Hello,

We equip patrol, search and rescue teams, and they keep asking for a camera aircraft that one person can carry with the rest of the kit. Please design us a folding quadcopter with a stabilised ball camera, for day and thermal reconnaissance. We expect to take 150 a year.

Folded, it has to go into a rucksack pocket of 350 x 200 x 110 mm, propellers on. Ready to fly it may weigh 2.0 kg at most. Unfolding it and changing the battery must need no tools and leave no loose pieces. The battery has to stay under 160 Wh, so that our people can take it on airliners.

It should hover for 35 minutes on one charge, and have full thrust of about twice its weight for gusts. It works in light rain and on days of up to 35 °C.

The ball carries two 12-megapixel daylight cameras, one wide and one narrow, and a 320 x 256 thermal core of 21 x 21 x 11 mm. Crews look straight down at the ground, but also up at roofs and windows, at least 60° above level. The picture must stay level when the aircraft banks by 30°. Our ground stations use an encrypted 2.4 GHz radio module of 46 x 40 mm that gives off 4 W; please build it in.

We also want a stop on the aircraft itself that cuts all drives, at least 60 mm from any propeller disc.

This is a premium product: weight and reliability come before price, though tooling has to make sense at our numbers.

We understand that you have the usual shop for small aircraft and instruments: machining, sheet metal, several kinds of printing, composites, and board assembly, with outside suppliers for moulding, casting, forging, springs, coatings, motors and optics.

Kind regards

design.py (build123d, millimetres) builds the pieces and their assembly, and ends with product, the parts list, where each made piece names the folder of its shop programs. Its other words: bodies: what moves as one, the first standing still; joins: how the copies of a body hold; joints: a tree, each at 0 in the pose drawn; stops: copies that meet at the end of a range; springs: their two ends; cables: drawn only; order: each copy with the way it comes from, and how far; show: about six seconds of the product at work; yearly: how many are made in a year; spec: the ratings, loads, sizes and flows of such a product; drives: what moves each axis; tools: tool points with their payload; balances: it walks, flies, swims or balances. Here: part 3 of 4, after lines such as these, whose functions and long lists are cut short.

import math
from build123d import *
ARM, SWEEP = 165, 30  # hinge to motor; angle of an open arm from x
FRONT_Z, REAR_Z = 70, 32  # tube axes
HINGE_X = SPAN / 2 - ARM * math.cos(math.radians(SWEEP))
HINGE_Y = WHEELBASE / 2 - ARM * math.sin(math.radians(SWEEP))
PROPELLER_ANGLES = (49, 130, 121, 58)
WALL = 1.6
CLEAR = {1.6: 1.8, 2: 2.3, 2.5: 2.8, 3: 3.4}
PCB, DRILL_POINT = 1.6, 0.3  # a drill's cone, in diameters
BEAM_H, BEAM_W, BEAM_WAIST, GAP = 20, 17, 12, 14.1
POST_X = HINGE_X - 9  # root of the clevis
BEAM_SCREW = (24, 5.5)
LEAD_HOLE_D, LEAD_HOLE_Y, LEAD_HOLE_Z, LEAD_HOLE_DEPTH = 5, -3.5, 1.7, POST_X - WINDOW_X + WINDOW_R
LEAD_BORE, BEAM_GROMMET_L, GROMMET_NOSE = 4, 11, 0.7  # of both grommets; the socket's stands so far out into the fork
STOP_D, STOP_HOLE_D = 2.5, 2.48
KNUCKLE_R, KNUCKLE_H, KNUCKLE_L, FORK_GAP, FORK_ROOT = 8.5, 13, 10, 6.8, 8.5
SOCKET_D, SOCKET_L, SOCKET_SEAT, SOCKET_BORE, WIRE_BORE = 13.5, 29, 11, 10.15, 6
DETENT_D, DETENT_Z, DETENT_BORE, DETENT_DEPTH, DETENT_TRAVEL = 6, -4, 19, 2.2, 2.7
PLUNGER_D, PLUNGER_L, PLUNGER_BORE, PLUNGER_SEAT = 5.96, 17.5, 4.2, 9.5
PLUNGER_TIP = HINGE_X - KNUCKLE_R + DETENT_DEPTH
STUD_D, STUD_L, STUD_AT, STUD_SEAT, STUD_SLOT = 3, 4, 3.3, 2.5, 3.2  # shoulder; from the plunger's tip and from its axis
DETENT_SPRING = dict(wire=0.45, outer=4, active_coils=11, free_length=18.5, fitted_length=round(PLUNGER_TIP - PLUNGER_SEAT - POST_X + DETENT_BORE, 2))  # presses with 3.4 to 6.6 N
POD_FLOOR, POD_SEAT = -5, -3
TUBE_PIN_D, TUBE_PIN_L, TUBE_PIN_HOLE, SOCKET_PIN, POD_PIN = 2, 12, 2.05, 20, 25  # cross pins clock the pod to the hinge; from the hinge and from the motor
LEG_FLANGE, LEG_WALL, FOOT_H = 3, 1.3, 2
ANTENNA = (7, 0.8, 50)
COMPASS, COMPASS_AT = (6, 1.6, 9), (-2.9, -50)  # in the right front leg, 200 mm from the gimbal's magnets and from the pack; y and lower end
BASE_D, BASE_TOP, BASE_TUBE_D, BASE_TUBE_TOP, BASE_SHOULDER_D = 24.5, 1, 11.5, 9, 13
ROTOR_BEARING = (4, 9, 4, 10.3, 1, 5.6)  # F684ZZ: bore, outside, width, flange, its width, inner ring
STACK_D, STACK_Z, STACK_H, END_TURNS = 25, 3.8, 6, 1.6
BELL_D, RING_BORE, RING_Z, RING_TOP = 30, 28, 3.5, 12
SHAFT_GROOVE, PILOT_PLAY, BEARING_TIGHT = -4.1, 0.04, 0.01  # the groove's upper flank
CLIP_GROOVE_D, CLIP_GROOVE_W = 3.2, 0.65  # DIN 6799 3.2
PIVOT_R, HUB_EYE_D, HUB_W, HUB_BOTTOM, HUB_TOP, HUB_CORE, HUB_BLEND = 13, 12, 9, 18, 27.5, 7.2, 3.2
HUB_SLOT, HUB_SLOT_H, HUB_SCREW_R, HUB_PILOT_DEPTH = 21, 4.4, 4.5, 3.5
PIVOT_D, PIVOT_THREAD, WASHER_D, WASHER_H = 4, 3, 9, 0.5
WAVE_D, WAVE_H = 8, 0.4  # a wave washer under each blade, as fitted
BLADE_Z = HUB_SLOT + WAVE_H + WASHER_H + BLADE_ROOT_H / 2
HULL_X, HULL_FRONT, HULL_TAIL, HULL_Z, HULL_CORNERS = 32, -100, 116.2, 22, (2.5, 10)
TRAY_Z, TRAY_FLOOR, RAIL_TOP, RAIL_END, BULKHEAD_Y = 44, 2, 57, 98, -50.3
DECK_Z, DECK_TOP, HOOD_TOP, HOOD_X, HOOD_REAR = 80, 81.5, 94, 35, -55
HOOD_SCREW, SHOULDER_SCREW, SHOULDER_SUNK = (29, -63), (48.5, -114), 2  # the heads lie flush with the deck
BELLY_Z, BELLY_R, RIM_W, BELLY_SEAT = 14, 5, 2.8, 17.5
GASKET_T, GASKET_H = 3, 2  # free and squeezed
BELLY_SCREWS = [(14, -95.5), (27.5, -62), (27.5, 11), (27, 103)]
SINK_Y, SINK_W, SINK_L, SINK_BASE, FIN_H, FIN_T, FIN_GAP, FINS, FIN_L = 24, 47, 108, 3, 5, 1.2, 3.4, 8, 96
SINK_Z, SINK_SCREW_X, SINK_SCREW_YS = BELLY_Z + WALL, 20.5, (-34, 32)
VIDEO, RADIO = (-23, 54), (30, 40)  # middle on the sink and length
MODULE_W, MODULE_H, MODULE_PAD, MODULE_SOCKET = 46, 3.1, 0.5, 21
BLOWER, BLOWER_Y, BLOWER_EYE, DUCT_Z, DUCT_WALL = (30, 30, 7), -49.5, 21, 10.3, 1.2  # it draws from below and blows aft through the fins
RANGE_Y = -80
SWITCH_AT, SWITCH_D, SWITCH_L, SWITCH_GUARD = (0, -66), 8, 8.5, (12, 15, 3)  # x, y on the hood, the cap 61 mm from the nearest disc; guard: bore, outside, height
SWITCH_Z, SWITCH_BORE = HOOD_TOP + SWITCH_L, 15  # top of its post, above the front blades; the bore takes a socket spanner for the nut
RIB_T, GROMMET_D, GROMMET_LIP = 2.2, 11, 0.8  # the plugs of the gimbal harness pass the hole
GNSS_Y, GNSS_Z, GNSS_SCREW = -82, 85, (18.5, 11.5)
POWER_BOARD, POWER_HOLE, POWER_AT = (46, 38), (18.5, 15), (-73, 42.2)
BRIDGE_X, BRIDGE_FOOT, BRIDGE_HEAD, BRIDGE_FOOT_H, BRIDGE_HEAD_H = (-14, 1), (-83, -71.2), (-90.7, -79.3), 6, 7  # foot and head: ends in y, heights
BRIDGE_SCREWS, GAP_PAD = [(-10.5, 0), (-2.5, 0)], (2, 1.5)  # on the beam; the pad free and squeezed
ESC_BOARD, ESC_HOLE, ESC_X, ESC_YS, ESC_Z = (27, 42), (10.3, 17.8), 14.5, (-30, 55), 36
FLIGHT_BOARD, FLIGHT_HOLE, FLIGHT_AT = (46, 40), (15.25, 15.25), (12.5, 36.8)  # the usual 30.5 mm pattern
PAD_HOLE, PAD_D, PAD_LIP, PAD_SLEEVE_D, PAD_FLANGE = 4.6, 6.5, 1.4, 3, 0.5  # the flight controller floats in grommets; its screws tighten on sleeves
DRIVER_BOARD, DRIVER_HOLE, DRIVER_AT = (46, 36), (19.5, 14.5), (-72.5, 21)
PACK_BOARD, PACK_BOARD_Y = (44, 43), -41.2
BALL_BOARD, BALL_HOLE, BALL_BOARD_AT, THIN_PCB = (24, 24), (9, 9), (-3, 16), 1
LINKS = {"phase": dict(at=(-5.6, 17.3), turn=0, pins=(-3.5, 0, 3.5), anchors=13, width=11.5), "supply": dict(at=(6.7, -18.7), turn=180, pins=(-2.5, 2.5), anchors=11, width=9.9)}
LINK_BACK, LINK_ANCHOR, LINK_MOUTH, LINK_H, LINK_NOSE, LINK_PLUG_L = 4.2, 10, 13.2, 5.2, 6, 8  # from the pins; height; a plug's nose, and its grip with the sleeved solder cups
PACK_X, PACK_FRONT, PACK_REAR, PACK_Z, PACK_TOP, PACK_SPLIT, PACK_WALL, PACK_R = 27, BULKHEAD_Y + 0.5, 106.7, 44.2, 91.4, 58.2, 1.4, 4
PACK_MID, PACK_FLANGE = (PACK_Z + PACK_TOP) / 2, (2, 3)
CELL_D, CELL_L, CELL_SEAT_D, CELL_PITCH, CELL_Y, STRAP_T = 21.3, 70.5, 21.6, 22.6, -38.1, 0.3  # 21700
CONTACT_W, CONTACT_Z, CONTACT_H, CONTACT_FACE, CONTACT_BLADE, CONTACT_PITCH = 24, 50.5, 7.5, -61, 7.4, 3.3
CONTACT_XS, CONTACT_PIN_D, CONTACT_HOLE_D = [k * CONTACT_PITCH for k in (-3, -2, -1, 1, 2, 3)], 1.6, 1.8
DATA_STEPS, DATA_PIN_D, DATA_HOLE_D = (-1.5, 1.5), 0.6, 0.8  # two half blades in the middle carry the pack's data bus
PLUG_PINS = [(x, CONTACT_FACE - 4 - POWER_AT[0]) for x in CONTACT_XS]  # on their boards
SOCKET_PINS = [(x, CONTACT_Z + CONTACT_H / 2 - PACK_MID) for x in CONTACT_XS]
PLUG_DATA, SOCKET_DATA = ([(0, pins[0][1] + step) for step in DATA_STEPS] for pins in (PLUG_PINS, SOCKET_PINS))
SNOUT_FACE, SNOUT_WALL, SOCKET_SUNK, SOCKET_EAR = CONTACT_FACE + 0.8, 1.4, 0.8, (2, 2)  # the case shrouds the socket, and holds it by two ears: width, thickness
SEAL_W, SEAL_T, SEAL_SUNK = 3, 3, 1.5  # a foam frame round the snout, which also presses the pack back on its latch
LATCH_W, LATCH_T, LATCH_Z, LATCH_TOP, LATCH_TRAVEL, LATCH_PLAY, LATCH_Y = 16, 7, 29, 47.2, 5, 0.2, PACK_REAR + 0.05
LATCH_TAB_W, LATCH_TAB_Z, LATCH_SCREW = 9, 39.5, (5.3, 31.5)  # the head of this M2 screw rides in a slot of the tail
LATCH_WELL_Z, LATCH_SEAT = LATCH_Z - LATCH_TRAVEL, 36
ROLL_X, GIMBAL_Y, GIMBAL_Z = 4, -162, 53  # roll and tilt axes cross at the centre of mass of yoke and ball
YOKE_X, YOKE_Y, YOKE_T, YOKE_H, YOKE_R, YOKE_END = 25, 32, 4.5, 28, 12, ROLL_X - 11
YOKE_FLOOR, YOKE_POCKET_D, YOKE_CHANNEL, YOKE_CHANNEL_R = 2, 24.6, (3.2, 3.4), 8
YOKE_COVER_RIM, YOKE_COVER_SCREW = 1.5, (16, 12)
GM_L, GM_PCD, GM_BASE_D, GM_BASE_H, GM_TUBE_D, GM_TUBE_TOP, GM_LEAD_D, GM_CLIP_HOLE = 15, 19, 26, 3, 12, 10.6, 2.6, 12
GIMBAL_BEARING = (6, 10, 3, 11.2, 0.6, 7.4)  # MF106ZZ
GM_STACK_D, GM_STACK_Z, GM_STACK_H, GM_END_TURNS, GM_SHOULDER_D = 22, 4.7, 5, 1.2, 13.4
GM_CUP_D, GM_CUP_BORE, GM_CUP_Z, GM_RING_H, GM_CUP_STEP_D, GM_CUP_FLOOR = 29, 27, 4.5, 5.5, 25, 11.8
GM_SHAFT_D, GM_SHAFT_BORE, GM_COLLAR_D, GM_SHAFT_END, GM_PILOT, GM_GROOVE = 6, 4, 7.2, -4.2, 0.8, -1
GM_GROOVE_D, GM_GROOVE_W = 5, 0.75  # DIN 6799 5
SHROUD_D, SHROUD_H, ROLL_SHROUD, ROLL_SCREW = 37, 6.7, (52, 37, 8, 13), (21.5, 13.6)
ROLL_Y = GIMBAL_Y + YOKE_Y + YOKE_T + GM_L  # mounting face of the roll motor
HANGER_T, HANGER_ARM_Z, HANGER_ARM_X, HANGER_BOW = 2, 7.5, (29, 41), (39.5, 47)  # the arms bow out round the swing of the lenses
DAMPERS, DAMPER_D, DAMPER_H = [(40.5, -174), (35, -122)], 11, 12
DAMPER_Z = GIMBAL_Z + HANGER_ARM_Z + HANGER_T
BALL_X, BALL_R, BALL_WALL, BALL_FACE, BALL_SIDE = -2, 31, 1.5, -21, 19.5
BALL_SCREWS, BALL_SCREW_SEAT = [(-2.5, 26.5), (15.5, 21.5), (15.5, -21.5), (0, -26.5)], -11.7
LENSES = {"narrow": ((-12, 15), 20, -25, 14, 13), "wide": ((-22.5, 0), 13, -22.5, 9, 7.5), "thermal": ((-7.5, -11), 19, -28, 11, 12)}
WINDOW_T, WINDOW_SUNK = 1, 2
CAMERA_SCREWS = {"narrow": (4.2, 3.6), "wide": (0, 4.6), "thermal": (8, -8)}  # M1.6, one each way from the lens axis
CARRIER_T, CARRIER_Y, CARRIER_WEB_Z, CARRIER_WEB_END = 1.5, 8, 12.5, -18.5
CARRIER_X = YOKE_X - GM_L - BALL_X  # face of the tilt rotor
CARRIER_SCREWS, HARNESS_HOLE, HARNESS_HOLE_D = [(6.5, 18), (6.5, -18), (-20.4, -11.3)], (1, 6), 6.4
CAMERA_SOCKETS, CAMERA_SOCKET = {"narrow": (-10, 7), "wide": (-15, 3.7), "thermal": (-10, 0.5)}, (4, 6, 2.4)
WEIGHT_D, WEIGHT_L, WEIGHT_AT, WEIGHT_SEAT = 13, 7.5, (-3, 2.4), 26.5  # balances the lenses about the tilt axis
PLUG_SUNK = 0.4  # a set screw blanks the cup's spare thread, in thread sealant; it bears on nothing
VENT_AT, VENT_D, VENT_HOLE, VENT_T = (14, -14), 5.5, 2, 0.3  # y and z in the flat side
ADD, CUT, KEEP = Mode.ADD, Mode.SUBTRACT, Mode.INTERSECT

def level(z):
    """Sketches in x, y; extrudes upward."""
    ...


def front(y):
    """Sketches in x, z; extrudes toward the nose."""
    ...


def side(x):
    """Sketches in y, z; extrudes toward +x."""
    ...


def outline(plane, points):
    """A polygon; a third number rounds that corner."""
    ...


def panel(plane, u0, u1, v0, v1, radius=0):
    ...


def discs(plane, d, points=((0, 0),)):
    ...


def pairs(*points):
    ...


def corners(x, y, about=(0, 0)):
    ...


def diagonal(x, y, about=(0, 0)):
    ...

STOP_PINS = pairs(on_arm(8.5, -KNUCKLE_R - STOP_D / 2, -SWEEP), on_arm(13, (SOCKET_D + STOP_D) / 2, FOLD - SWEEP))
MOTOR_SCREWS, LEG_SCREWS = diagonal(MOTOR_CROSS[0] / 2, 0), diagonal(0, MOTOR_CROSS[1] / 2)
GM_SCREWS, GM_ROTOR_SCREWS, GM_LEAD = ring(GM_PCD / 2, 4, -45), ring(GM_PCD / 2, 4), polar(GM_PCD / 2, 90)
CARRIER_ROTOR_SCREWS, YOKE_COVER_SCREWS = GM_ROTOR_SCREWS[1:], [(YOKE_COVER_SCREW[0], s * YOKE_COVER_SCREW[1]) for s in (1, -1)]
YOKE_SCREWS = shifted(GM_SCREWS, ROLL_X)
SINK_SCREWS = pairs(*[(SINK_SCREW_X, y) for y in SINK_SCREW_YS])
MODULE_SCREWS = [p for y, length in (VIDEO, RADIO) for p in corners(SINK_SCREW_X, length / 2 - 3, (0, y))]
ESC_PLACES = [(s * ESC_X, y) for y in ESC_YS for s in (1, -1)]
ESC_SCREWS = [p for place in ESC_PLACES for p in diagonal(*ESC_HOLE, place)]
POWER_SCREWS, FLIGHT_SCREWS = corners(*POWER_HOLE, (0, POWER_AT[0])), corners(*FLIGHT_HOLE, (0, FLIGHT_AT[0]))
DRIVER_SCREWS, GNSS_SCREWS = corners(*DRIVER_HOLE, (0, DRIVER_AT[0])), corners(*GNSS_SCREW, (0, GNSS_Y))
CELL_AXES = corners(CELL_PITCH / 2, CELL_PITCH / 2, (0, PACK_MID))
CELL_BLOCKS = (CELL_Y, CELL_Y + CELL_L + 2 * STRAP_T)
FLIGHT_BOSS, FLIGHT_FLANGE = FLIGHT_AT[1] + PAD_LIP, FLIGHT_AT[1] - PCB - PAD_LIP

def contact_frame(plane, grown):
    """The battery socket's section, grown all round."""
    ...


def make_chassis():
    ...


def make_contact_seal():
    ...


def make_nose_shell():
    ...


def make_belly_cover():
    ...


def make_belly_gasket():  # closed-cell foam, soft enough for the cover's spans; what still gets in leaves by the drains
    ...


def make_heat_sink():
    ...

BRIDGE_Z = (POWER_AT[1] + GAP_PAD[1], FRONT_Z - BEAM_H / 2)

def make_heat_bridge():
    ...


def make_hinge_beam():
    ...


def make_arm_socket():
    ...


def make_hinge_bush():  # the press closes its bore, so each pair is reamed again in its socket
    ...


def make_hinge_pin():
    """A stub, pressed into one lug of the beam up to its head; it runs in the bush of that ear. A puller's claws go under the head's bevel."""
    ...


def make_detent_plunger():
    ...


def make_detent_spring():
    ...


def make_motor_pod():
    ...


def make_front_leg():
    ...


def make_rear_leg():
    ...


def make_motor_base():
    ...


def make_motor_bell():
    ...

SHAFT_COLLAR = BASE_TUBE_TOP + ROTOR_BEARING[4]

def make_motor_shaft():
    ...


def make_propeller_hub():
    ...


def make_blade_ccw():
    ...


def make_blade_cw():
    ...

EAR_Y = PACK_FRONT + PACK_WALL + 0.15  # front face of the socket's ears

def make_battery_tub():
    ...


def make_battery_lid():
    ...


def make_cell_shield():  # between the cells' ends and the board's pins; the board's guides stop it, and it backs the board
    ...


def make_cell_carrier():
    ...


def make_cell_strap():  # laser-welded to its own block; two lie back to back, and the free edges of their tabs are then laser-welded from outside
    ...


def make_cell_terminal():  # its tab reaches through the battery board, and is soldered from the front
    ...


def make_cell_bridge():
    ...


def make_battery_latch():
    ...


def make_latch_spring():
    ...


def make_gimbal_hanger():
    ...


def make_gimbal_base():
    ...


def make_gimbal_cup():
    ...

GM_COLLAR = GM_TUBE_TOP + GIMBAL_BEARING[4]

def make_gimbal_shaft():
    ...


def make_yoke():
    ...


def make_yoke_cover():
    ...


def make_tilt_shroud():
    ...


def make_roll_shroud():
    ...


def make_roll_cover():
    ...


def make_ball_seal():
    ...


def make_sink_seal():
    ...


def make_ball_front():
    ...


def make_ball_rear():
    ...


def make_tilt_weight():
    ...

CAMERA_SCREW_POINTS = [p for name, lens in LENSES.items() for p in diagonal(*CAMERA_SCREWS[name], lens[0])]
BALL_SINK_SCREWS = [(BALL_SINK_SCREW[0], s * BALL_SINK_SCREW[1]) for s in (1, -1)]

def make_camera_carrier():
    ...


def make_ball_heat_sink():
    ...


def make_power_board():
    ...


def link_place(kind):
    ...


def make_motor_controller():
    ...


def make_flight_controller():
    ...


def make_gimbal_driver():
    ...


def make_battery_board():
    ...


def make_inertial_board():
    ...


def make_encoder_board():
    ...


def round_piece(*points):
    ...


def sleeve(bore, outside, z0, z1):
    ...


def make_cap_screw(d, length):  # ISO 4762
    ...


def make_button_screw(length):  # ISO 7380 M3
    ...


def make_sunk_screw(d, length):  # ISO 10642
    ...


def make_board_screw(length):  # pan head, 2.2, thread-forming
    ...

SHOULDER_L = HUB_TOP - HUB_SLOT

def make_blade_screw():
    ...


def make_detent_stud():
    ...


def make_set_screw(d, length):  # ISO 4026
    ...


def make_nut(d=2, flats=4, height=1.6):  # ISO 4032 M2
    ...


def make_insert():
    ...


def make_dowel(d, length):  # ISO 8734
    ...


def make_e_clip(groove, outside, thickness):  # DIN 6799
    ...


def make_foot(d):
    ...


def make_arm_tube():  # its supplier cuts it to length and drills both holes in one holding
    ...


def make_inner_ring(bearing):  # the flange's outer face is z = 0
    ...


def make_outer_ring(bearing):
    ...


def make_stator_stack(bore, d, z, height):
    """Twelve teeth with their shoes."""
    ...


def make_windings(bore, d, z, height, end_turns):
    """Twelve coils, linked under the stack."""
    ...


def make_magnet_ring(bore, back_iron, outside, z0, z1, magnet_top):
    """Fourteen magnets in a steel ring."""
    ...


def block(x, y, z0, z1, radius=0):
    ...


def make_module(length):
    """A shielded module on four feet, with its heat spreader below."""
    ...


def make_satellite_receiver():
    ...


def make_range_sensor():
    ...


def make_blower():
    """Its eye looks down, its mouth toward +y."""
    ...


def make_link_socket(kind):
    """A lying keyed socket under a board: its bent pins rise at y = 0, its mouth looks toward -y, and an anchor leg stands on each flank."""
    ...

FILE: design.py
def link_key(kind, y, inset):
    """The section of a plug's nose; one end is pointed, so that it fits one way only."""
    half, top, bottom = LINKS[kind]["width"] / 2 - inset, -inset, inset - LINK_H
    return outline(front(y), [(-half, bottom), (half - 1.2, bottom), (half, bottom + 1.2), (half, top - 1.2), (half - 1.2, top), (-half, top)])


def make_link_plug(kind):
    with BuildPart() as part:
        extrude(link_key(kind, -LINK_MOUTH, 0.2), LINK_PLUG_L)
        extrude(link_key(kind, -LINK_MOUTH, 0.69), -LINK_NOSE)  # a shade tight in its socket
    return part.part


def make_arming_button():
    r = SWITCH_D / 2
    return round_piece((0, -SWITCH_L), (r - 0.8, -SWITCH_L), (r - 0.8, -5), (r, -5), (r, 0), (r + 1.2, 0), (r + 1.2, 1), (2.8, 1.4), (2.8, 2.4, 0.6), (0, 2.4))


def make_grommet(hole, bore, wall, rim=GROMMET_LIP, lip=GROMMET_LIP):
    r = hole / 2
    return round_piece((bore / 2, -lip), (r + rim, -lip), (r + rim, 0), (r, 0), (r, wall), (r + rim, wall), (r + rim, wall + lip), (bore / 2, wall + lip))


def make_socket_grommet():
    """Its flange lies on the floor of the tube's seat, inside the tube; its bell mouth stands out into the fork."""
    bore, r, nose = LEAD_BORE / 2, WIRE_BORE / 2, FORK_ROOT - GROMMET_NOSE
    return round_piece((bore, nose + 1.6, 2), (r - 0.4, nose), (r, nose), (r, SOCKET_SEAT), (r + 0.75, SOCKET_SEAT), (r + 0.75, SOCKET_SEAT + 0.6), (bore, SOCKET_SEAT + 0.6))


def make_controller_sleeve():
    bore, r, length = CLEAR[2] / 2, PAD_SLEEVE_D / 2, FLIGHT_BOSS - FLIGHT_FLANGE
    return round_piece((bore, -PAD_FLANGE), (PAD_D / 2, -PAD_FLANGE), (PAD_D / 2, 0), (r, 0), (r, length), (bore, length))


def make_edge_bush():
    return round_piece((2.2, -0.6), (3, -0.6), (3, 0), (4, 0), (4, 0.5), (2.2, 0.5))


def make_cell():
    r = CELL_D / 2
    return round_piece((0, 0), (r, 0, 0.6), (r, CELL_L - 0.6, 0.6), (4.2, CELL_L - 0.6), (4.2, CELL_L), (0, CELL_L))


def contact_blades(y, half, margin):
    """Six whole blades and two half ones, seen from the nose."""
    low, high, middle = CONTACT_Z + margin, CONTACT_Z + CONTACT_H - margin, CONTACT_Z + CONTACT_H / 2
    spans = [(x, low, high) for x in CONTACT_XS] + [(0, low, middle + 0.7 - margin), (0, middle - 0.7 + margin, high)]
    return [panel(front(y), x - half, x + half, z0, z1) for x, z0, z1 in spans]


def make_battery_socket():  # its sprung contacts follow the blades 0.3 each way
    back_face, face, ear = PACK_BOARD_Y - PCB, SNOUT_FACE + SOCKET_SUNK, CONTACT_W / 2 + SOCKET_EAR[0]
    with BuildPart() as part:
        extrude(contact_frame(front(back_face), 0), back_face - face)
        extrude(panel(front(EAR_Y), -ear, ear, CONTACT_Z, CONTACT_Z + CONTACT_H), -SOCKET_EAR[1])
        for way_in in contact_blades(face, 0.7, 1):
            extrude(way_in, -CONTACT_BLADE, mode=CUT)
        for d, pins in ((CONTACT_PIN_D, SOCKET_PINS), (DATA_PIN_D, SOCKET_DATA)):
            extrude(discs(front(back_face), d, [(x, PACK_MID + y) for x, y in pins]), -PCB - 0.8)
    return part.part

def make_battery_plug():
    with BuildPart() as part:
        extrude(panel(front(CONTACT_FACE), -CONTACT_W / 2, CONTACT_W / 2, POWER_AT[1], CONTACT_Z + CONTACT_H, 0.8), 8)
        for contact in contact_blades(CONTACT_FACE, 0.4, 1.3):
            extrude(contact, -CONTACT_BLADE)
        for d, pins in ((CONTACT_PIN_D, PLUG_PINS), (DATA_PIN_D, PLUG_DATA)):
            extrude(discs(level(POWER_AT[1]), d, [(x, POWER_AT[0] + y) for x, y in pins]), -PCB - 1)
    return part.part


DAMPER_STUD = 9


def make_damper():
    r = DAMPER_D / 2
    return round_piece((1, 0), (r - 0.5, 0), (r - 0.5, 1.5), (r - 1.5, 2), (r, 4.5, 2), (r, 7.5, 2), (r - 1.5, 10), (r - 0.5, 10.5), (r - 0.5, DAMPER_H), (1, DAMPER_H),
                       (1, DAMPER_H + DAMPER_STUD), (0, DAMPER_H + DAMPER_STUD), (0, 5), (1, 5))


def make_camera(name, width, height, depth):
    """From the middle of its back, looking along z."""
    axis, _, face, _, lens = LENSES[name]
    x, y, (length, across, thick) = *(u - v for u, v in zip(CAMERA_SOCKETS[name], axis)), CAMERA_SOCKET
    with BuildPart() as part:
        add(block(width, height, 0, depth, min(3, width / 4)))
        extrude(panel(level(CARRIER_Y), x - length, x, y - thick / 2, y + thick / 2), across / 2, both=True)
        extrude(discs(level(depth), lens), CARRIER_Y - face - WINDOW_SUNK - WINDOW_T - 1.5 - depth)
        extrude(discs(Plane.XY, 1.6, diagonal(*CAMERA_SCREWS[name])), 4, mode=CUT)
    return part.part


def make_window(name):
    return round_piece((0, 0), (LENSES[name][3] / 2, 0), (LENSES[name][3] / 2, WINDOW_T), (0, WINDOW_T))


# ---- Places
def at(point, z_dir=(0, 0, 1), x_dir=None):
    return Plane(point, x_dir=x_dir or ((0, 1, 0) if z_dir[0] else (1, 0, 0)), z_dir=z_dir).location


def on(place, points, z=0, flipped=False):
    return [place * Location((x, y, z), (180 * flipped, 0, 0)) for x, y in points]


class Station:
    """One corner of the aircraft. sense: 1 where the arm folds, and the rotor turns, anticlockwise from above."""

    def __init__(self, name, sx, sy, azimuth):
        self.name, self.sx, self.sy, self.sense = name, sx, sy, -sx * sy
        self.z = FRONT_Z if sy < 0 else REAR_Z
        self.heading, self.azimuth = sy * SWEEP if sx > 0 else 180 - sy * SWEEP, azimuth
        self.hinge = Location((sx * HINGE_X, sy * HINGE_Y, self.z), (0, 0, self.heading))
        self.socket = self.hinge * Rot(0 if self.sense > 0 else 180, 0, 0)
        self.motor = self.hinge * Pos(ARM, 0, 0)
        self.rotor = self.motor * Rot(0, 0, self.azimuth - self.heading)
        self.pivots = [self.rotor * Rot(0, 0, turn) * Pos(PIVOT_R, 0, 0) for turn in (0, 180)]
        self.detent = at((sx * PLUNGER_TIP, sy * HINGE_Y, self.z + DETENT_Z), (sx, 0, 0), (0, sx, 0))


STATIONS = [Station(name, *signs, angle) for name, signs, angle in zip(("front left", "front right", "rear left", "rear right"), corners(1, 1), PROPELLER_ANGLES)]
WORLD, UP, DOWN, NOSE, TAIL, LEFT, RIGHT = Location(), (0, 0, 1), (0, 0, -1), (0, -1, 0), (0, 1, 0), (1, 0, 0), (-1, 0, 0)
BEAMS = [Pos(0, -HINGE_Y, FRONT_Z), Location((0, HINGE_Y, REAR_Z), (0, 0, 180))]
SINK = Pos(0, SINK_Y, SINK_Z)
GIMBAL, BALL = Pos(0, GIMBAL_Y, GIMBAL_Z), Pos(BALL_X, GIMBAL_Y, GIMBAL_Z)
HANGER, ROLL_MOTOR, TILT_MOTOR = at((0, ROLL_Y, GIMBAL_Z), NOSE), at((ROLL_X, ROLL_Y, GIMBAL_Z), NOSE), at((YOKE_X, GIMBAL_Y, GIMBAL_Z), RIGHT)
GIMBAL_MOTORS = [ROLL_MOTOR, TILT_MOTOR]
BALL_FRONT, BALL_SIDEWAYS = BALL * Plane.XZ.location, BALL * Plane.YZ.location
POWER = Location((0, *POWER_AT), (0, 180, 0))
FLIGHT = Location((0, *FLIGHT_AT), (0, 180, 0))
ESCS = [Location((x, y, ESC_Z - PCB), (0, 0, 180 * (y > 0))) for x, y in ESC_PLACES]  # their sockets face the belly
PHASE_LINKS, SUPPLY_LINKS = ([esc * link_place(kind) for esc in ESCS] for kind in LINKS)
DRIVER = Pos(0, *DRIVER_AT)
PACK = at((0, PACK_BOARD_Y, PACK_MID), NOSE)
INERTIAL = BALL_FRONT * Pos(BALL_BOARD_AT[0], 0, -BALL_BOARD_AT[1] - THIN_PCB)
ENCODERS = [motor * Location((0, 0, -YOKE_FLOOR), (180, 0, 0)) for motor in GIMBAL_MOTORS]
# Current runs aft through the lower cells and forward through the upper ones
CELLS = [at((x, y + CELL_L * (z > PACK_MID), z), NOSE if z > PACK_MID else TAIL) for y in CELL_BLOCKS for x, z in CELL_AXES]
STRAPS = [at((0, y, PACK_MID + s * CELL_PITCH / 2), NOSE, (s, 0, 0)) for y in (CELL_BLOCKS[1] - STRAP_T, CELL_BLOCKS[1]) for s in (-1, 1)]
TERMINALS = [at((0, CELL_Y, PACK_MID + s * CELL_PITCH / 2), NOSE, (-s, 0, 0)) for s in (-1, 1)]
THERMISTOR = (2, 5)  # in the valley between the two upper rear cells
THERMISTOR_AT = (0, CELL_BLOCKS[1] + 14, PACK_MID + CELL_PITCH / 2 - math.sqrt((CELL_D + THERMISTOR[0] + 0.1) ** 2 - CELL_PITCH ** 2) / 2)
CELL_END = CELL_BLOCKS[1] + CELL_L + STRAP_T

if __name__ == "__main__":
    beam, socket, bush, pin, plunger, spring = make_hinge_beam(), make_arm_socket(), make_hinge_bush(), make_hinge_pin(), make_detent_plunger(), make_detent_spring()
    tube, pod, front_leg, rear_leg, base = make_arm_tube(), make_motor_pod(), make_front_leg(), make_rear_leg(), make_motor_base()
    bell, shaft, hub, blade_ccw, blade_cw = make_motor_bell(), make_motor_shaft(), make_propeller_hub(), make_blade_ccw(), make_blade_cw()
    stack = make_stator_stack(BASE_TUBE_D, STACK_D, STACK_Z, STACK_H)
    windings = make_windings(BASE_TUBE_D, STACK_D, STACK_Z, STACK_H, END_TURNS)
    magnets = make_magnet_ring(STACK_D + 0.5, RING_BORE, BELL_D, RING_Z, RING_TOP, STACK_Z + STACK_H + 0.3)
    small_stack = make_stator_stack(GM_TUBE_D, GM_STACK_D, GM_STACK_Z, GM_STACK_H)
    small_windings = make_windings(GM_TUBE_D, GM_STACK_D, GM_STACK_Z, GM_STACK_H, GM_END_TURNS)
    small_magnets = make_magnet_ring(GM_STACK_D + 0.6, GM_CUP_STEP_D, GM_CUP_BORE - 0.05, GM_CUP_Z, GM_CUP_Z + GM_RING_H, GM_CUP_Z + GM_RING_H)
    rotor_bearings = [s.motor * p for s in STATIONS for p in (Pos(0, 0, POD_SEAT - ROTOR_BEARING[4]), Location((0, 0, SHAFT_COLLAR), (180, 0, 0)))]
    gimbal_bearings = [m * p for m in GIMBAL_MOTORS for p in (Pos(0, 0, -GIMBAL_BEARING[4]), Location((0, 0, GM_COLLAR), (180, 0, 0)))]
    gimbal_base, cup, gimbal_shaft, encoder, esc = make_gimbal_base(), make_gimbal_cup(), make_gimbal_shaft(), make_encoder_board(), make_motor_controller()
    clip, insert, cell, strap, damper, carrier = make_e_clip(CLIP_GROOVE_D, 7, 0.6), make_insert(), make_cell(), make_cell_strap(), make_damper(), make_cell_carrier()
    m2 = {length: make_cap_screw(2, length) for length in (4, 5, 6, 8, 10, 16)}
    m1_6, board_screw, blade_screw, washer = make_cap_screw(1.6, 4), make_board_screw(6.5), make_blade_screw(), sleeve(PIVOT_D + 0.1, WASHER_D, 0, WASHER_H)

    def copies(places, piece):
        return [place * piece for place in places]

    def camera_place(name, y=CARRIER_Y):
        return BALL_FRONT * Pos(*LENSES[name][0], -y)

    def window_place(name):
        return camera_place(name, LENSES[name][2] + WINDOW_SUNK + WINDOW_T)

    assembly = Compound(children=[
        WORLD * make_chassis(),  # Chassis-1
        WORLD * make_nose_shell(),  # Nose shell-1
        WORLD * make_belly_cover(),  # Belly cover-1
        Pos(0, 0, HULL_Z - (GASKET_H + GASKET_T) / 2) * make_belly_gasket(),  # Belly gasket-1
        SINK * make_heat_sink(),  # Heat sink-1
        Pos(0, BLOWER_Y, DUCT_Z) * make_blower(),  # Blower-1
        front(BULKHEAD_Y - SEAL_SUNK + SEAL_T).location * make_contact_seal(),  # Contact seal-1
        *copies(on(WORLD, pairs(HOOD_SCREW), DECK_Z) + on(WORLD, pairs(SHOULDER_SCREW), DECK_Z - SHOULDER_SUNK) + on(WORLD, pairs(*BELLY_SCREWS), HULL_Z, True), insert),  # Chassis insert
        *copies(on(WORLD, pairs(HOOD_SCREW), DECK_Z + 2) + on(WORLD, pairs(SHOULDER_SCREW), DECK_TOP - SHOULDER_SUNK), m2[6]),  # Shell screw
        *copies(on(WORLD, pairs(*BELLY_SCREWS), BELLY_SEAT, True), m2[8]),  # Belly screw
        *copies(on(SINK, SINK_SCREWS, -WALL, True), m2[5]),  # Sink screw
        *copies(BEAMS, beam),  # Hinge beam
        *copies(on(BEAMS[0], corners(*BEAM_SCREW), -BEAM_H / 2 - 2.5, True) + on(BEAMS[1], corners(*BEAM_SCREW), BEAM_H / 2 + TRAY_FLOOR), make_sunk_screw(2.5, 8)),  # Beam screw
        *copies([p for b in BEAMS for p in on(b, STOP_PINS, -BEAM_H / 2)], make_dowel(STOP_D, BEAM_H)),  # Stop pin
        *copies([BEAMS[s.sy > 0] * at((s.sense * POST_X, LEAD_HOLE_Y, LEAD_HOLE_Z), (-s.sense, 0, 0)) for s in STATIONS], sleeve(LEAD_BORE, LEAD_HOLE_D - 0.1, -0.3, BEAM_GROMMET_L - 0.3)),  # Beam grommet
        *[s.detent * Pos(0, 0, -PLUNGER_SEAT - DETENT_SPRING["fitted_length"]) * spring for s in STATIONS],  # Detent spring
        *[s.detent * plunger for s in STATIONS],  # Detent plunger
        *copies([s.detent * at((0, -STUD_SEAT - STUD_L, -STUD_AT), NOSE) for s in STATIONS], make_detent_stud()),  # Detent stud
        *[s.hinge * Rot(turn, 0, 0) * Pos(0, 0, BEAM_H / 2) * pin for s in STATIONS for turn in (0, 180)],  # Hinge pin
        *[s.socket * socket for s in STATIONS],  # Arm socket
        *copies([s.hinge * at((0, 0, 0), LEFT) for s in STATIONS], make_socket_grommet()),  # Socket grommet
        *[s.hinge * Rot(turn, 0, 0) * Pos(0, 0, KNUCKLE_H / 2) * bush for s in STATIONS for turn in (0, 180)],  # Hinge bush
        *[s.hinge * at((SOCKET_SEAT, 0, 0), LEFT) * tube for s in STATIONS],  # Arm tube
        *copies([s.hinge * at((along, -TUBE_PIN_L / 2, 0), TAIL) for s in STATIONS for along in (SOCKET_PIN, ARM - POD_PIN)], make_dowel(TUBE_PIN_D, TUBE_PIN_L)),  # Tube pin
        *[s.motor * pod for s in STATIONS],  # Motor pod
        *[s.motor * front_leg for s in STATIONS[:2]],  # Front leg
        *[s.motor * rear_leg for s in STATIONS[2:]],  # Rear leg
        *copies([s.motor * Pos(0, 0, FOOT_H - s.z) for s in STATIONS[:2]], make_foot(10)),  # Front foot
        *copies([s.motor * Pos(0, 0, FOOT_H - s.z) for s in STATIONS[2:]], make_foot(8)),  # Rear foot
        *copies([s.motor * Pos(0, 0, FOOT_H + 2 - s.z) for s in STATIONS[:2]], block(*ANTENNA[:2], 0, ANTENNA[2])),  # Antenna
        STATIONS[1].motor * Pos(0, *COMPASS_AT) * block(*COMPASS[:2], 0, COMPASS[2]),  # Compass-1
        *copies([p for s in STATIONS for p in on(s.motor, MOTOR_SCREWS, POD_FLOOR, True)], make_button_screw(6)),  # Motor screw
        *copies([p for s in STATIONS for p in on(s.motor, LEG_SCREWS, POD_FLOOR - LEG_FLANGE, True)], make_button_screw(8)),  # Leg screw
        *[s.motor * base for s in STATIONS],  # Motor base
        *[s.motor * stack for s in STATIONS],  # Motor stator
        *[s.motor * windings for s in STATIONS],  # Motor windings
        *copies(rotor_bearings, make_outer_ring(ROTOR_BEARING)),  # Motor bearing outer
        *copies(rotor_bearings, make_inner_ring(ROTOR_BEARING)),  # Motor bearing inner
        *[s.rotor * shaft for s in STATIONS],  # Motor shaft
        *[s.rotor * Pos(0, 0, SHAFT_GROOVE - 0.62) * clip for s in STATIONS],  # Motor clip
        *[s.rotor * bell for s in STATIONS],  # Motor bell
        *[s.rotor * magnets for s in STATIONS],  # Motor magnet ring
        *[s.rotor * hub for s in STATIONS],  # Propeller hub
        *copies([p for s in STATIONS for p in on(s.rotor, diagonal(HUB_SCREW_R, 0), HUB_TOP)], make_sunk_screw(2.5, 16)),  # Hub screw
        *[p * Pos(0, 0, BLADE_Z) * blade_ccw for s in STATIONS if s.sense > 0 for p in s.pivots],  # Blade CCW
        *[p * Pos(0, 0, BLADE_Z) * blade_cw for s in STATIONS if s.sense < 0 for p in s.pivots],  # Blade CW
        *[p * Pos(0, 0, z) * washer for s in STATIONS for p in s.pivots for z in (HUB_SLOT + WAVE_H, HUB_SLOT + HUB_SLOT_H - WASHER_H)],  # Blade washer
        *copies([p * Pos(0, 0, HUB_SLOT) for s in STATIONS for p in s.pivots], sleeve(PIVOT_D + 0.2, WAVE_D, 0, WAVE_H)),  # Blade wave washer
        *[p * Pos(0, 0, HUB_TOP) * blade_screw for s in STATIONS for p in s.pivots],  # Blade screw
        WORLD * make_heat_bridge(),  # Heat bridge-1
        *copies(on(BEAMS[0], BRIDGE_SCREWS, -BEAM_H / 2 - BRIDGE_HEAD_H, True), m2[10]),  # Bridge screw
        Pos(sum(BRIDGE_X) / 2, sum(BRIDGE_FOOT) / 2, BRIDGE_Z[0]) * block(14, 11, -GAP_PAD[0], 0),  # Gap pad-1
        POWER * make_power_board(),  # Power board-1
        WORLD * make_battery_plug(),  # Battery plug-1
        *copies(ESCS, esc),  # Motor controller
        *copies(PHASE_LINKS, make_link_socket("phase")),  # Phase socket
        *copies(PHASE_LINKS, make_link_plug("phase")),  # Phase plug
        *copies(SUPPLY_LINKS, make_link_socket("supply")),  # Supply socket
        *copies(SUPPLY_LINKS, make_link_plug("supply")),  # Supply plug
        FLIGHT * make_flight_controller(),  # Flight controller-1
        *copies(on(WORLD, FLIGHT_SCREWS, FLIGHT_AT[1] - PCB), make_grommet(PAD_HOLE, PAD_SLEEVE_D, PCB, (PAD_D - PAD_HOLE) / 2, PAD_LIP)),  # Controller pad
        *copies(on(WORLD, FLIGHT_SCREWS, FLIGHT_FLANGE), make_controller_sleeve()),  # Controller sleeve
        *copies(on(WORLD, FLIGHT_SCREWS, FLIGHT_FLANGE - PAD_FLANGE, True), make_board_screw(9.5)),  # Controller screw
        *copies(on(WORLD, POWER_SCREWS, POWER_AT[1] - PCB, True) + on(WORLD, ESC_SCREWS, ESC_Z - PCB, True), board_screw),  # Board screw
        DRIVER * make_gimbal_driver(),  # Gimbal driver-1
        *copies(on(WORLD, DRIVER_SCREWS, DRIVER_AT[1] + PCB), board_screw),  # Driver screw
        SINK * Pos(0, VIDEO[0], SINK_BASE) * make_module(VIDEO[1]),  # Video computer-1
        SINK * Pos(0, RADIO[0], SINK_BASE) * make_module(RADIO[1]),  # Radio-1
        *copies(on(SINK, [(0, VIDEO[0]), (0, RADIO[0])], SINK_BASE), block(30, 30, 0, MODULE_PAD + 0.1)),  # Thermal pad
        *copies(on(SINK, MODULE_SCREWS, SINK_BASE + MODULE_H), m2[6]),  # Module screw
        Pos(0, RANGE_Y, SINK_Z) * make_range_sensor(),  # Range sensor-1
        Pos(0, GNSS_Y, GNSS_Z) * make_satellite_receiver(),  # Satellite receiver-1
        *copies(on(WORLD, GNSS_SCREWS, GNSS_Z - PCB, True), board_screw),  # Receiver screw
        at((*SWITCH_AT, SWITCH_Z), UP) * make_arming_button(),  # Arming button-1
        at((*SWITCH_AT, SWITCH_Z - WALL), DOWN) * make_nut(SWITCH_D, 10, 2),  # Button nut-1
        at((ROLL_X, HULL_FRONT, GIMBAL_Z), TAIL) * make_grommet(GROMMET_D, 5, WALL),  # Hull grommet-1
        Pos(0, LATCH_Y, 0) * make_battery_latch(),  # Battery latch-1
        Pos(0, LATCH_Y + LATCH_T / 2, LATCH_WELL_Z) * make_latch_spring(),  # Latch spring-1
        at((LATCH_SCREW[0], LATCH_Y + LATCH_T, LATCH_SCREW[1]), TAIL) * m2[6],  # Latch screw-1
        WORLD * make_battery_tub(),  # Battery tub-1
        WORLD * make_battery_lid(),  # Battery lid-1
        *copies([Pos(0, y + CELL_L / 2, PACK_MID) for y in CELL_BLOCKS], carrier),  # Cell carrier
        *copies(CELLS, cell),  # Cell
        *copies(STRAPS, strap),  # Cell strap
        *copies(TERMINALS, make_cell_terminal()),  # Cell terminal
        at((0, CELL_Y - STRAP_T, PACK_MID), NOSE) * make_cell_shield(),  # Cell shield-1
        at(THERMISTOR_AT, TAIL) * make_dowel(*THERMISTOR),  # Cell thermistor-1
        at((0, CELL_END, PACK_MID), NOSE) * make_cell_bridge(),  # Cell bridge-1
        at((0, CELL_END, PACK_MID), TAIL) * block(38, 33, 0, PACK_REAR - PACK_WALL - CELL_END, 3),  # Cell cushion-1
        PACK * make_battery_board(),  # Battery board-1
        WORLD * make_battery_socket(),  # Battery socket-1
        *copies(on(WORLD, pairs(*DAMPERS), DAMPER_Z), damper),  # Damper
        *copies(on(WORLD, pairs(DAMPERS[0]), DECK_TOP), make_nut()),  # Damper nut
        *copies(on(WORLD, pairs(DAMPERS[1]), DAMPER_Z + DAMPER_H, True), insert),  # Damper insert
        *copies(on(WORLD, pairs(*DAMPERS), DAMPER_Z - HANGER_T, True), m2[6]),  # Damper screw
        Pos(0, ROLL_Y, GIMBAL_Z) * make_gimbal_hanger(),  # Gimbal hanger-1
        HANGER * make_roll_shroud(),  # Roll shroud-1
        *copies(on(HANGER, pairs(ROLL_SCREW), 0, True), insert),  # Shroud insert
        HANGER * Location((0, 0, -HANGER_T), (0, 180, 0)) * make_roll_cover(),  # Roll cover-1
        *copies(on(HANGER, pairs(ROLL_SCREW), -HANGER_T - 2, True), m2[8]),  # Roll cover screw
        *copies(GIMBAL_MOTORS, gimbal_base),  # Gimbal base
        *copies(GIMBAL_MOTORS, small_stack),  # Gimbal stator
        *copies(GIMBAL_MOTORS, small_windings),  # Gimbal windings
        *copies(gimbal_bearings, make_outer_ring(GIMBAL_BEARING)),  # Gimbal bearing outer
        *copies(gimbal_bearings, make_inner_ring(GIMBAL_BEARING)),  # Gimbal bearing inner
        *copies(GIMBAL_MOTORS, gimbal_shaft),  # Gimbal shaft
        *copies([ROLL_MOTOR * Rot(0, 0, 45), TILT_MOTOR], cup),  # Gimbal cup
        *copies(GIMBAL_MOTORS, small_magnets),  # Gimbal magnet ring
        *copies(GIMBAL_MOTORS, sleeve(GM_SHAFT_D + 0.1, 7.6, GM_GROOVE - 0.03, -GIMBAL_BEARING[4])),  # Preload washer
        *copies([m * Pos(0, 0, GM_GROOVE - 0.73) for m in GIMBAL_MOTORS], make_e_clip(GM_GROOVE_D, 11, 0.7)),  # Gimbal clip
        *copies(GIMBAL_MOTORS, sleeve(GM_SHAFT_D + 0.05, 10, GM_SHAFT_END, GM_SHAFT_END + 2)),  # Encoder magnet
        *copies([m * Pos(*GM_LEAD, 0) for m in GIMBAL_MOTORS], sleeve(1.5, GM_LEAD_D - 0.1, -YOKE_FLOOR, GM_BASE_H)),  # Lead bush
        *copies(ENCODERS, encoder),  # Encoder board
        *copies([p for e in ENCODERS for p in on(e, GM_SCREWS[:2], THIN_PCB)], m2[6]),  # Encoder screw
        *copies([p for e in ENCODERS for p in on(e, GM_SCREWS[2:])], m2[5]),  # Gimbal base screw
        GIMBAL * make_yoke(),  # Yoke-1
        *copies(on(GIMBAL * front(YOKE_Y).location, YOKE_SCREWS), make_sunk_screw(2, 8)),  # Yoke screw
        GIMBAL * side(YOKE_X + YOKE_T).location * make_yoke_cover(),  # Yoke cover-1
        *copies(on(GIMBAL * side(YOKE_X + YOKE_T + YOKE_COVER_RIM).location, YOKE_COVER_SCREWS), m1_6),  # Yoke cover screw
        TILT_MOTOR * make_tilt_shroud(),  # Tilt shroud-1
        BALL * make_camera_carrier(),  # Camera carrier-1
        BALL_FRONT * Pos(*HARNESS_HOLE, -CARRIER_Y - CARRIER_T) * make_grommet(HARNESS_HOLE_D, 4.4, CARRIER_T),  # Carrier grommet-1
        BALL * at((CARRIER_X - CARRIER_T, 0, 0), RIGHT) * make_edge_bush(),  # Carrier bush-1
        *copies(on(BALL_SIDEWAYS, CARRIER_ROTOR_SCREWS, CARRIER_X - CARRIER_T, True), m2[4]),  # Tilt rotor screw
        BALL * at((CARRIER_X + PLUG_SUNK, *GM_ROTOR_SCREWS[0]), RIGHT) * make_set_screw(2, 3),  # Cup plug-1
        BALL * make_ball_heat_sink(),  # Ball heat sink-1
        *copies(on(BALL_SIDEWAYS, BALL_SINK_SCREWS, CARRIER_X), m2[5]),  # Ball sink screw
        camera_place("narrow") * make_camera("narrow", 14, 14, 12),  # Narrow camera-1
        camera_place("wide") * make_camera("wide", 8, 14, 12),  # Wide camera-1
        camera_place("thermal") * make_camera("thermal", 21, 21, 11),  # Thermal camera-1
        *copies(on(BALL_FRONT, CAMERA_SCREW_POINTS, -CARRIER_Y - CARRIER_T, True), m1_6),  # Camera screw
        BALL * make_ball_rear(),  # Ball rear-1
        BALL_FRONT * Pos(*WEIGHT_AT, -WEIGHT_SEAT) * make_tilt_weight(),  # Tilt weight-1
        *copies(on(BALL_FRONT, BALL_SCREWS) + on(BALL_FRONT, CARRIER_SCREWS, -CARRIER_Y - CARRIER_T), insert),  # Ball insert
        *copies(on(BALL_FRONT, CARRIER_SCREWS, -CARRIER_Y), m2[5]),  # Carrier screw
        INERTIAL * make_inertial_board(),  # Inertial board-1
        *copies(on(INERTIAL, diagonal(*BALL_HOLE), THIN_PCB), board_screw),  # Inertial screw
        BALL * at((BALL_SIDE - BALL_WALL, *VENT_AT), RIGHT) * round_piece((0, 0), (VENT_D / 2, 0), (VENT_D / 2, VENT_T), (0, VENT_T)),  # Ball vent-1
        BALL * make_ball_front(),  # Ball front-1
        BALL * make_ball_seal(),  # Ball seal-1
        BALL * make_sink_seal(),  # Sink seal-1
        window_place("narrow") * make_window("narrow"),  # Narrow window-1
        window_place("wide") * make_window("wide"),  # Wide window-1
        window_place("thermal") * make_window("thermal"),  # Thermal window-1
        *copies(on(BALL_FRONT, BALL_SCREWS, -BALL_SCREW_SEAT), m2[16]),  # Ball screw
    ])


# ---- Names of copies
def some(name, *numbers):
    return [f"{name}-{n}" for n in numbers]


def every(name, count):
    return some(name, *range(1, count + 1))


def share(name, k, each=1):
    """The copies that the k-th of several like units takes."""
    return some(name, *range(k * each + 1, (k + 1) * each + 1))


def one(name, k=0):
    return f"{name}-{k + 1}"


def blades(k):
    return share("Blade CCW" if STATIONS[k].sense > 0 else "Blade CW", k // 2, 2)


def leg_of(k, what="leg"):
    return one(f"{'Front' if k < 2 else 'Rear'} {what}", k % 2)


def point(place, *local):
    return [round(v, 2) for v in (place * Pos(*local)).position]


def way(place, *local):
    return [round(v, 4) for v in (place * Pos(*local)).position - place.position]


def back(direction):
    return [-v for v in direction]

# ---- Pieces
def made(name, material, finish, **more):
    return {name: {"folder": name.lower().replace(" ", "_"), "material": material, "finish": finish, **more}}


def unit(bought, material, finish, grams, **more):
    return {"bought": bought, "material": material, "finish": finish, "grams": grams, **more}


def tapped(d, pitch, points, z0, z1):
    return [{"male": False, "d": d, "pitch": pitch, "from": [x, y, z0], "to": [x, y, z1]} for x, y in points]


def camera(name, bought, grams):
    return unit(bought, "aluminium 6061-T6", "black plastic", grams, threads=tapped(1.6, 0.35, diagonal(*CAMERA_SCREWS[name]), 0, 4))


GREY, BLACK, CHARCOAL, BLACK_METAL = "#b4bec8 plastic", "#1c1b1c plastic", "#453f46 plastic", "#242326 anodised aluminium"
AL, AL_HARD, AL_SHEET, STAINLESS = "aluminium 6061-T6", "aluminium 7075-T6", "aluminium 5052-H32", "stainless steel 303"
ROTOR_KIT = "frameless outrunner motor 2506, 12 slots, 14 poles, 700 rpm/V, 14.4 V 160 W"
GIMBAL_KIT = "frameless gimbal motor 2205, 12 slots, 14 poles, 18 ohm, 9 V 4.5 W"
SEALANT = "bead of polyurethane sealant, from a cartridge"
ROTOR_BALLS, GIMBAL_BALLS = "flanged ball bearing F684ZZ 4x9x4, stainless", "flanged ball bearing MF106ZZ 6x10x3, stainless"

PIECES = {
    **made("Chassis", "PA12", GREY), **made("Nose shell", "PA12", GREY), **made("Belly cover", "PA12", GREY),
    **made("Belly gasket", "foam", "black rubber"), **made("Contact seal", "foam", "black rubber"), **made("Heat sink", AL, BLACK_METAL), **made("Heat bridge", AL, "aluminium"),
    **made("Hinge beam", AL_HARD, "#4a505c anodised aluminium"), **made("Arm socket", AL_HARD, BLACK_METAL), **made("Hinge bush", "phosphor bronze", "bronze"),
    **made("Hinge pin", "stainless steel 420", "stainless steel"), **made("Detent plunger", STAINLESS, "stainless steel"), **made("Detent spring", "stainless spring steel 301", "stainless steel"),
    **made("Motor pod", "PA12", BLACK), **made("Front leg", "PA12", BLACK), **made("Rear leg", "PA12", BLACK),
    **made("Motor base", AL, "aluminium"), **made("Motor bell", AL_HARD, "aluminium"), **made("Motor shaft", STAINLESS, "stainless steel"), **made("Propeller hub", AL_HARD, "aluminium"),
    **made("Blade CCW", "PA6-GF30", "#55525c plastic"), **made("Blade CW", "PA6-GF30", "#55525c plastic"),
    **made("Battery tub", "PA12", CHARCOAL), **made("Battery lid", "PA12", CHARCOAL), **made("Cell carrier", "PA12", BLACK), **made("Cell shield", "PA12", BLACK),
    **made("Cell strap", "copper", "copper"), **made("Cell terminal", "copper", "copper"), **made("Cell bridge", "copper", "copper"),
    **made("Battery latch", "acetal (POM)", BLACK), **made("Latch spring", "stainless spring steel 301", "stainless steel"),
    **made("Gimbal hanger", AL_SHEET, BLACK_METAL), **made("Gimbal base", AL, "aluminium"), **made("Gimbal cup", AL, BLACK_METAL), **made("Gimbal shaft", STAINLESS, "stainless steel"),
    **made("Yoke", AL, BLACK_METAL), **made("Yoke cover", "PA12", BLACK), **made("Tilt shroud", "PA12", BLACK), **made("Roll shroud", "PA12", BLACK), **made("Roll cover", "PA12", BLACK),
    **made("Camera carrier", AL_SHEET, "aluminium"), **made("Ball heat sink", AL, BLACK_METAL), **made("Ball front", "PA12", "#2b282b plastic"), **made("Ball rear", "PA12", "#2b282b plastic"),
    **made("Tilt weight", "brass C360", "brass"),
    **{name: made(name, "FR4", "green plastic")[name] for name in ("Power board", "Motor controller", "Flight controller", "Gimbal driver", "Battery board", "Inertial board", "Encoder board")},
    **{name: {"bought": size} for size, names in {
        "INSERT M2x4": ["Chassis insert", "Damper insert", "Shroud insert", "Ball insert"],
        "ISO4762 M1.6x4": ["Yoke cover screw", "Camera screw"], "ISO4762 M2x4": ["Tilt rotor screw"],
        "ISO4762 M2x5": ["Sink screw", "Gimbal base screw", "Ball sink screw", "Carrier screw"], "ISO4762 M2x6": ["Shell screw", "Module screw", "Damper screw", "Encoder screw", "Latch screw"],
        "ISO4762 M2x8": ["Belly screw", "Roll cover screw"], "ISO4762 M2x10": ["Bridge screw"], "ISO4026 M2x3": ["Cup plug"], "ISO4032 M2": ["Damper nut"],
        "ISO10642 M2x8": ["Yoke screw"], "ISO10642 M2.5x8": ["Beam screw"],
        "ISO7380 M3x6": ["Motor screw"], "ISO7380 M3x8": ["Leg screw"],
        "TAPPING 2.2x6.5": ["Board screw", "Driver screw", "Receiver screw", "Inertial screw"], "TAPPING 2.2x9.5": ["Controller screw"],
        "DIN6799 3.2": ["Motor clip"], "DIN6799 5": ["Gimbal clip"],
        "FOOT 10x2": ["Front foot"], "FOOT 8x2": ["Rear foot"]}.items() for name in names},
    "Hub screw": {"bought": "ISO10642 M2.5x16", "finish": "stainless steel"}, "Ball screw": {"bought": "ISO4762 M2x16", "finish": "stainless steel"},
    "Stop pin": unit("hardened dowel pin ISO 8734 2.5 x 20, stainless", "stainless steel 420", "stainless steel", 0.8),
    "Tube pin": unit("dowel pin ISO 8734 2 x 12, stainless", "stainless steel 420", "stainless steel", 0.3),
    "Detent stud": unit("shoulder screw 3 x 4, M2, stainless", "stainless steel 303", "stainless steel", 0.6,
                        threads=[{"male": True, "d": 2, "pitch": 0.4, "from": [0, 0, -STUD_L], "to": [0, 0, -STUD_L - 4]}]),
    "Arm tube": unit("carbon fibre tube 10 x 8 x 137, roll-wrapped, with two cross holes", "carbon fibre", "#2e2c2e paint", 6),
    "Compass": unit("potted three-axis magnetometer module 9 x 6, I2C, 5 V 0.01 W", "FR4", "green plastic", 0.2),
    "Blower": unit("sealed blower fan 30 x 30 x 7, 5 V 0.75 W, 1.2 litres a second", "PBT-GF30", "black plastic", 7),
    "Antenna": unit("printed dipole antenna 2.4 GHz, 50 x 7, lacquered", "FR4", "green plastic", 1),
    "Motor stator": unit(ROTOR_KIT, "electrical steel M270-35A", "blackened steel", 9), "Motor windings": unit(ROTOR_KIT, "copper", "copper", 9),
    "Motor magnet ring": unit(ROTOR_KIT, "steel", "#151415 paint", 10),
    "Motor bearing outer": unit(ROTOR_BALLS, "stainless steel 420", "stainless steel", 0.8), "Motor bearing inner": unit(ROTOR_BALLS, "stainless steel 420", "stainless steel", 0.3),
    "Blade washer": unit("PTFE washer 4.1 x 9 x 0.5", "PTFE", "white plastic", 0.05),
    "Blade wave washer": unit("wave washer 4.2 x 8, free height 0.8, 12 N as fitted", "stainless spring steel 301", "stainless steel", 0.04, flexible=True),
    "Blade screw": unit("low-head shoulder screw 4 x 6.5, M3, stainless", "stainless steel 303", "stainless steel", 1.1,
                        threads=[{"male": True, "d": PIVOT_THREAD, "pitch": 0.5, "from": [0, 0, -SHOULDER_L], "to": [0, 0, -SHOULDER_L - 3]}]),
    "Battery plug": unit("blade connector plug, 6 ways of 20 A and 2 for data", "PBT-GF30 V0", "black plastic", 4),
    "Battery socket": unit("blade connector socket, 6 sprung ways of 20 A and 2 for data", "PBT-GF30 V0", "black plastic", 5),
    "Phase socket": unit("connector socket Amass MR30PW-M, 3 ways of 15 A", "PA6", "yellow plastic", 1.6), "Phase plug": unit("connector plug Amass MR30-FB, 3 ways of 15 A", "PA6", "yellow plastic", 1.3),
    "Supply socket": unit("connector socket Amass XT30PW-M, 2 ways of 15 A", "PA6", "yellow plastic", 1.3), "Supply plug": unit("connector plug Amass XT30U-F, 2 ways of 15 A", "PA6", "yellow plastic", 1),
    "Controller pad": unit("silicone isolating grommet for a 4.6 mm hole, bore 3, 30 Shore A", "silicone", "blue rubber", 0.1),
    "Controller sleeve": unit("flanged spacer 2.3 x 3 x 4.4, flange 6.5", "brass C360", "nickel", 0.2),
    "Video computer": unit("video computer module 54 x 46, 5 V 6 W", "FR4", "stainless steel", 32), "Radio": unit("encrypted data link radio module 2.4 GHz, 40 x 46, 5 V 4 W", "FR4", "stainless steel", 22),
    "Thermal pad": unit("thermal pad 30 x 30 x 0.6, self-adhesive", "silicone", "light blue rubber", 1.4),
    "Gap pad": unit("soft insulating thermal gap pad 14 x 11 x 2, 6 W/mK, self-adhesive", "silicone", "light blue rubber", 0.9),
    "Range sensor": unit("time-of-flight range sensor module, 5 V 0.2 W", "PC", "black plastic", 2),
    "Satellite receiver": unit("GNSS receiver with 25 mm patch antenna, 5 V 0.3 W", "FR4", "#c9b08a plastic", 15),
    "Arming button": unit("sealed push button 8 mm, 24 V 0.1 A", "brass C360", "#242326 paint", 3,
                          threads=[{"male": True, "d": SWITCH_D, "pitch": 0.75, "from": [0, 0, 0], "to": [0, 0, -5]}]),
    "Button nut": unit("panel nut M8 x 0.75, 10 across flats", "brass C360", "nickel", 0.6, threads=tapped(SWITCH_D, 0.75, [(0, 0)], 0, 2)),
    "Hull grommet": unit("slit grommet for an 11 mm hole, bore 5", "rubber EPDM", "black rubber", 0.3), "Carrier grommet": unit("grommet for a 6.4 mm hole, bore 4.4", "rubber EPDM", "black rubber", 0.1),
    "Socket grommet": unit("flanged cable bush 4 x 6 with a bell mouth, flange 7.5", "silicone", "black rubber", 0.07),
    "Beam grommet": unit("silicone sleeve grommet 4 x 5 x 11", "silicone", "black rubber", 0.1), "Lead bush": unit("silicone sleeve grommet 1.5 x 2.5 x 5", "silicone", "black rubber", 0.02),
    "Carrier bush": unit("flanged cable bush 4.4 x 6, flange 8", "silicone", "black rubber", 0.03),
    "Ball seal": unit(SEALANT, "rubber", "black rubber", 0.3), "Sink seal": unit(SEALANT, "rubber", "black rubber", 0.07),
    "Ball vent": unit("vent membrane 5.5 on a self-adhesive polyester ring", "PET", "black plastic", 0.01),
    "Cell": unit("lithium-ion cell 21700, 21.3 x 70.5 at most, 3.6 V 5 Ah 25 A", "steel", "#3f8f6a plastic", 71), "Cell cushion": unit("foam pad 38 x 33 x 2, self-adhesive", "foam", "black rubber", 0.3),
    "Cell thermistor": unit("NTC thermistor 10k, epoxy bead 2 x 5, with leads", "PC", "black plastic", 0.05),
    "Damper": unit("gel bobbin isolator 11 x 12, M2 stud and socket", "silicone", "#b8741f plastic", 1.6,
                   threads=[*tapped(2, 0.4, [(0, 0)], 0, 5), {"male": True, "d": 2, "pitch": 0.4, "from": [0, 0, DAMPER_H], "to": [0, 0, DAMPER_H + DAMPER_STUD]}]),
    "Gimbal stator": unit(GIMBAL_KIT, "electrical steel M270-35A", "blackened steel", 5), "Gimbal windings": unit(GIMBAL_KIT, "copper", "copper", 5),
    "Gimbal magnet ring": unit(GIMBAL_KIT, "steel", "steel", 6),
    "Gimbal bearing outer": unit(GIMBAL_BALLS, "stainless steel 420", "stainless steel", 0.5), "Gimbal bearing inner": unit(GIMBAL_BALLS, "stainless steel 420", "stainless steel", 0.3),
    "Preload washer": unit("wave washer 6.1 x 7.6, free height 0.7", "stainless spring steel 301", "stainless steel", 0.02, flexible=True),
    "Encoder magnet": unit("ring magnet 10 x 6 x 2, magnetised across", "neodymium", "nickel", 0.75),
    "Narrow camera": camera("narrow", "camera module 12 MP with tele lens, USB, 5 V 0.4 W", 9), "Wide camera": camera("wide", "camera module 12 MP with wide lens, USB, 5 V 0.4 W", 4),
    "Thermal camera": camera("thermal", "thermal camera core 320 x 256 with lens, USB, 5 V 0.6 W", 14),
    "Narrow window": unit("coated glass window 14 x 1", "glass", "#14110f glass", 0.4), "Wide window": unit("coated glass window 9 x 1", "glass", "#14110f glass", 0.2),
    "Thermal window": unit("germanium window 11 x 1", "glass", "#5a5248 chrome", 0.5),
}


# ---- Bodies and joins
def gimbal_stator(k):
    return [one(n, k) for n in ("Gimbal base", "Gimbal stator", "Gimbal windings", "Lead bush", "Encoder board")] + [c for n in ("Gimbal bearing outer", "Encoder screw", "Gimbal base screw") for c in share(n, k, 2)]


def gimbal_rotor(k):
    return [one(n, k) for n in ("Gimbal shaft", "Gimbal cup", "Gimbal magnet ring", "Preload washer", "Gimbal clip", "Encoder magnet")] + share("Gimbal bearing inner", k, 2)


BODIES = {"fuselage": ["Chassis-1"]}
JOINS = [[c, "Chassis-1", "press"] for c in every("Chassis insert", 12)]
for k, s in enumerate(STATIONS):
    BODIES[f"{s.name} arm"] = [one(n, k) for n in ("Arm socket", "Socket grommet", "Arm tube", "Motor pod", "Motor base", "Motor stator", "Motor windings")] + [leg_of(k), leg_of(k, "foot")] \
        + [c for n in ("Hinge bush", "Tube pin", "Motor screw", "Leg screw", "Motor bearing outer") for c in share(n, k, 2)] + [one("Antenna", k)] * (k < 2) + ["Compass-1"] * (k == 1)
    BODIES[f"{s.name} plunger"] = [one("Detent plunger", k), one("Detent stud", k)]
    BODIES[f"{s.name} propeller"] = [one(n, k) for n in ("Motor shaft", "Motor clip", "Motor bell", "Motor magnet ring", "Propeller hub")] \
        + [c for n in ("Motor bearing inner", "Hub screw", "Blade screw", "Blade wave washer") for c in share(n, k, 2)] + share("Blade washer", k, 4)
    BODIES.update({f"{s.name} blade {n + 1}": [copy] for n, copy in enumerate(blades(k))})
    JOINS += [[one("Arm tube", k), one("Arm socket", k), "glue"], [one("Arm tube", k), one("Motor pod", k), "glue"], [leg_of(k, "foot"), leg_of(k), "glue"],
              [one("Motor stator", k), one("Motor base", k), "glue"], [one("Motor magnet ring", k), one("Motor bell", k), "glue"], [one("Motor shaft", k), one("Motor bell", k), "press"],
              [one("Beam grommet", k), one("Hinge beam", k // 2), "glue"], [one("Socket grommet", k), one("Arm socket", k), "glue"],
              *[[c, one("Arm tube", k), "glue"] for c in share("Tube pin", k, 2)],
              *[[one(f"{kind} socket", k), one("Motor controller", k), "solder"] for kind in ("Phase", "Supply")],
              *[[one(f"{kind} plug", k), one(f"{kind} socket", k), "press"] for kind in ("Phase", "Supply")],
              *[[c, one("Arm socket", k), "press"] for c in share("Hinge bush", k, 2)], *[[c, one("Hinge beam", k // 2), "press"] for n in ("Stop pin", "Hinge pin") for c in share(n, k, 2)],
              *[[c, one("Motor base", k), "press"] for c in share("Motor bearing outer", k, 2)], *[[c, one("Motor shaft", k), "press"] for c in share("Motor bearing inner", k, 2)]]
for k in range(2):
    JOINS += [[one("Antenna", k), leg_of(k), "glue"], [one("Gimbal stator", k), one("Gimbal base", k), "glue"], [one("Gimbal magnet ring", k), one("Gimbal cup", k), "glue"],
              [one("Gimbal shaft", k), one("Gimbal cup", k), "press"], [one("Encoder magnet", k), one("Gimbal shaft", k), "glue"], [one("Thermal pad", k), "Heat sink-1", "glue"],
              *[[c, one("Gimbal base", k), "press"] for c in share("Gimbal bearing outer", k, 2)], *[[c, one("Gimbal shaft", k), "press"] for c in share("Gimbal bearing inner", k, 2)],
              [one("Lead bush", k), one("Gimbal base", k), "glue"], [one("Damper insert", k), "Nose shell-1", "press"], [one("Shroud insert", k), "Roll shroud-1", "press"],
              *[[c, one("Cell carrier", k), "glue"] for c in share("Cell", k, 4)], *[[c, "Battery tub-1", "glue"] for c in share("Cell", 2 * k, 2)]]
JOINS += [[c, one("Cell strap", k), "weld"] for k in range(4) for c in share("Cell", k, 2)] + [[c, one("Cell terminal", k), "weld"] for k in range(2) for c in share("Cell", k, 2)]
